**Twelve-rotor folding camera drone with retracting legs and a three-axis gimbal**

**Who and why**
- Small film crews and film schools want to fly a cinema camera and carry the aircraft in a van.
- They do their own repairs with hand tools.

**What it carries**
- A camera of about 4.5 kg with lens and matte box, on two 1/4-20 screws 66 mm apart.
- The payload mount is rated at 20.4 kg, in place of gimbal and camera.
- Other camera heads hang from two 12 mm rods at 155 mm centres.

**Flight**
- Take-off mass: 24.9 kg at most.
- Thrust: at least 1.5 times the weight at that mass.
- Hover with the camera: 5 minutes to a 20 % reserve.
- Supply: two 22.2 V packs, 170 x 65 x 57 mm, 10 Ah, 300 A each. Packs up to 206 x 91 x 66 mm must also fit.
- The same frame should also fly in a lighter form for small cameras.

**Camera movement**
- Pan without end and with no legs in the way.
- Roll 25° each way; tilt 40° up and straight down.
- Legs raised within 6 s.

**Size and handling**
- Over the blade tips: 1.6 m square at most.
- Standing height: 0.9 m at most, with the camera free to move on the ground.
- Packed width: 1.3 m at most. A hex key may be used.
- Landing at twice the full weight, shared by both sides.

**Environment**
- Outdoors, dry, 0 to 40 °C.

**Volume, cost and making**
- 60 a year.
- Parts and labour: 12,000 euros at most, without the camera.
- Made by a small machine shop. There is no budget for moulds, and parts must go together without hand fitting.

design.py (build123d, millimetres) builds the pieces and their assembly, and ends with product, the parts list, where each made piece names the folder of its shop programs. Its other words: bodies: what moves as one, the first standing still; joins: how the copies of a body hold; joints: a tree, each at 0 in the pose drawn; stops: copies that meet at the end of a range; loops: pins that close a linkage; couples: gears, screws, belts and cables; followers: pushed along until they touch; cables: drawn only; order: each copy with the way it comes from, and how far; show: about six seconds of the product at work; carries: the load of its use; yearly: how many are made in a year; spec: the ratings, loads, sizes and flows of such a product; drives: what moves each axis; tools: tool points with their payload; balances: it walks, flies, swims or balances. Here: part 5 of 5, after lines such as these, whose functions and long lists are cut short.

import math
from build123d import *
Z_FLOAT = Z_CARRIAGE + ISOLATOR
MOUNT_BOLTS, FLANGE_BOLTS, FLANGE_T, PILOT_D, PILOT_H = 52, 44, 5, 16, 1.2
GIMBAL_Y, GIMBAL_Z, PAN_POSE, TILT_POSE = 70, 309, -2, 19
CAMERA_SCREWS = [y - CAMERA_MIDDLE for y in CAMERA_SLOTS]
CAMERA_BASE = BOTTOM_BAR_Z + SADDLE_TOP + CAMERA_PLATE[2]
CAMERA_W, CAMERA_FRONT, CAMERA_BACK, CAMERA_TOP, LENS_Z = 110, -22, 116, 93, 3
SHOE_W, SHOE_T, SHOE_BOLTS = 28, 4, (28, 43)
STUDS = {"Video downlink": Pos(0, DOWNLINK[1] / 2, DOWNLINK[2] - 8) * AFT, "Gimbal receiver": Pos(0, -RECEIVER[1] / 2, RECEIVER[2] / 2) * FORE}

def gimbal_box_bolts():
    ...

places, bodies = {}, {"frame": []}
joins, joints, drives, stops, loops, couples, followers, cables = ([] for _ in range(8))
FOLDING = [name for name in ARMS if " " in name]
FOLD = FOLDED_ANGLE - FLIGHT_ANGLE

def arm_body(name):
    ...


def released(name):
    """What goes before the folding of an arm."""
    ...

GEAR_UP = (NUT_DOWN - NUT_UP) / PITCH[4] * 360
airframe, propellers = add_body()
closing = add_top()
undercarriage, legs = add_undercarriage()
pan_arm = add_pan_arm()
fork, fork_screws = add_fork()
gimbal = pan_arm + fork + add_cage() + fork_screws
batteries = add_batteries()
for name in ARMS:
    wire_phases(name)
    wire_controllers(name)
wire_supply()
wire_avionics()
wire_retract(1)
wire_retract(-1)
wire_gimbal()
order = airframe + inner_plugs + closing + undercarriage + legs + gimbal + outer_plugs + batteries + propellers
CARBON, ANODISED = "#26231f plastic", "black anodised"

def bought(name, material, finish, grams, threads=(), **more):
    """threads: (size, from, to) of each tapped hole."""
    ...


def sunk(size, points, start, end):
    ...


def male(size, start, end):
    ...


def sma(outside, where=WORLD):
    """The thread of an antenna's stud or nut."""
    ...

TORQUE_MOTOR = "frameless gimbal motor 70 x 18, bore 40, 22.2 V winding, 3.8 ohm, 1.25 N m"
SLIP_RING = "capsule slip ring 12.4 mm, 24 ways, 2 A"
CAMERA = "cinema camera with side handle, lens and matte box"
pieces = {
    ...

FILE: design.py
    "Skid cap": bought("rubber end cap for 18 mm tube", "rubber", "black rubber", 7),
    "Torque stator": bought(TORQUE_MOTOR, "laminated silicon steel", "steel", 160.6),
    "Torque windings": bought(TORQUE_MOTOR, "copper, potted", "copper", 110),
    "Torque rotor": bought(TORQUE_MOTOR, "steel ring with neodymium magnets", "nickel", 112.5),
    "Encoder reader": bought("reader ring of an absolute inductive encoder, 51 mm, 17 bit, 5 V, serial", "glass-epoxy board, potted", "green", 6),
    "Encoder disc": bought("target disc of an absolute inductive encoder, 50 mm, bore 23.5", "glass-epoxy board", "green", 3.5),
    "Stop pin": {**bought("stop pin 5 x 4.5 with polyurethane sleeve, stud M3", "steel and polyurethane", "black plastic", 0.6), "threads": male(3, 0, 0.5 - FLANGE_T)},
    "Drive bearing inner": {"bought": "BEARING 6804"},
    "Drive bearing outer": {"bought": "BEARING 6804"},
    "Idler bearing inner": {"bought": "BEARING 698"},
    "Idler bearing outer": {"bought": "BEARING 698"},
    "Wave washer": bought("wave spring washer 28 x 31.7 x 0.3, free height 3, 90 N at 2", "spring steel", "blackened spring steel", 0.4, flexible=True),
    "Circlip": bought("shaft circlip DIN 471 20 x 1.2, groove 19 x 1.3", "spring steel", "blackened spring steel", 1.3),
    "Slip ring": bought(SLIP_RING, "plastic and gold contacts", "black plastic", 12),
    "Slip ring rotor": bought(SLIP_RING, "plastic and gold contacts", "brass", 4),
    "Gimbal controller": bought("three-axis brushless gimbal controller 22.2 V, 10 A an axis, three encoder inputs", "aluminium and circuit board", ANODISED, 85, sunk(3, gimbal_box_bolts(), 0, 9)),
    "Video downlink": bought("high-definition video downlink, air unit, 22.2 V", "aluminium and circuit board", ANODISED, 70) | sma(True, STUDS["Video downlink"]),
    "Gimbal receiver": bought("radio receiver 2.4 GHz, 14 channels, 5 V", "plastic and circuit board", "black plastic", 15) | sma(True, STUDS["Gimbal receiver"]),
    "Tilt sensor": bought("gimbal inertial sensor in case, 5 V", "plastic and circuit board", "black plastic", 8),
    "Camera body": bought(CAMERA, "aluminium", "#222224 paint", 2200, sunk(6.35, [(0, y) for y in CAMERA_SCREWS], CAMERA_BASE, CAMERA_BASE + 9) + sunk(4, [(0, y) for y in SHOE_BOLTS], CAMERA_TOP, CAMERA_TOP - 8)),
    "Side handle": bought(CAMERA, "aluminium, with the camera's cell", "#222224 paint", 750),
    "Mount ring": bought(CAMERA, "stainless steel", "stainless steel", 70),
    "Lens": bought(CAMERA, "aluminium and glass", "#141414 paint", 1100),
    "Lens glass": bought(CAMERA, "glass", "#1d3326 paint", 70),
    "Matte box": bought(CAMERA, "plastic", "#222224 plastic", 240),
}

ROTORS = [drive["joint"] for drive in drives if drive["joint"].endswith("rotor")]


def flying(turns, legs=0, **gimbal):
    return {**{rotor: 360 * turns for rotor in ROTORS}, "right lead screw": GEAR_UP * legs, "left lead screw": GEAR_UP * legs, **gimbal}


def stowing(turns):
    return {joint: value + 360 * turns * (joint in ROTORS) for name in FOLDING for joint, value in released(name).items()}


product = {
    "name": "XFold coaxial hexacopter",
    "yearly": 60,
    "pieces": pieces,
    "bodies": bodies,
    "joins": joins,
    "joints": joints,
    "stops": stops,
    "loops": loops,
    "couples": couples,
    "followers": followers,
    "drives": drives,
    "tools": [{"on": "Floating plate-1", "at": [0, GIMBAL_Y, Z_FLOAT], "payload_kg": 20.4}],
    "balances": True,
    "cables": cables,
    "order": order,
    "carries": [{"on": ["Floating plate-1"], "newtons": 200}],
    "show": [
        {"move": flying(2, 1), "seconds": 1.5, "steady": True},
        {"move": flying(4, 1, pan=70, tilt=-75, roll=15), "seconds": 1.3, "steady": True},
        {"move": flying(6, 1, pan=-50, tilt=-20, roll=-20), "seconds": 1.3, "steady": True},
        {"move": flying(7, 1, pan=0, tilt=0, roll=0), "seconds": 0.7, "steady": True},
        {"move": flying(9, 0), "seconds": 1.3, "steady": True},
        {"move": stowing(9), "seconds": 0.5},
        {"move": {arm_body(name): FOLD for name in FOLDING}, "seconds": 1},
    ],
    "spec": {"grams": 22200, "volts": 22.2},
}
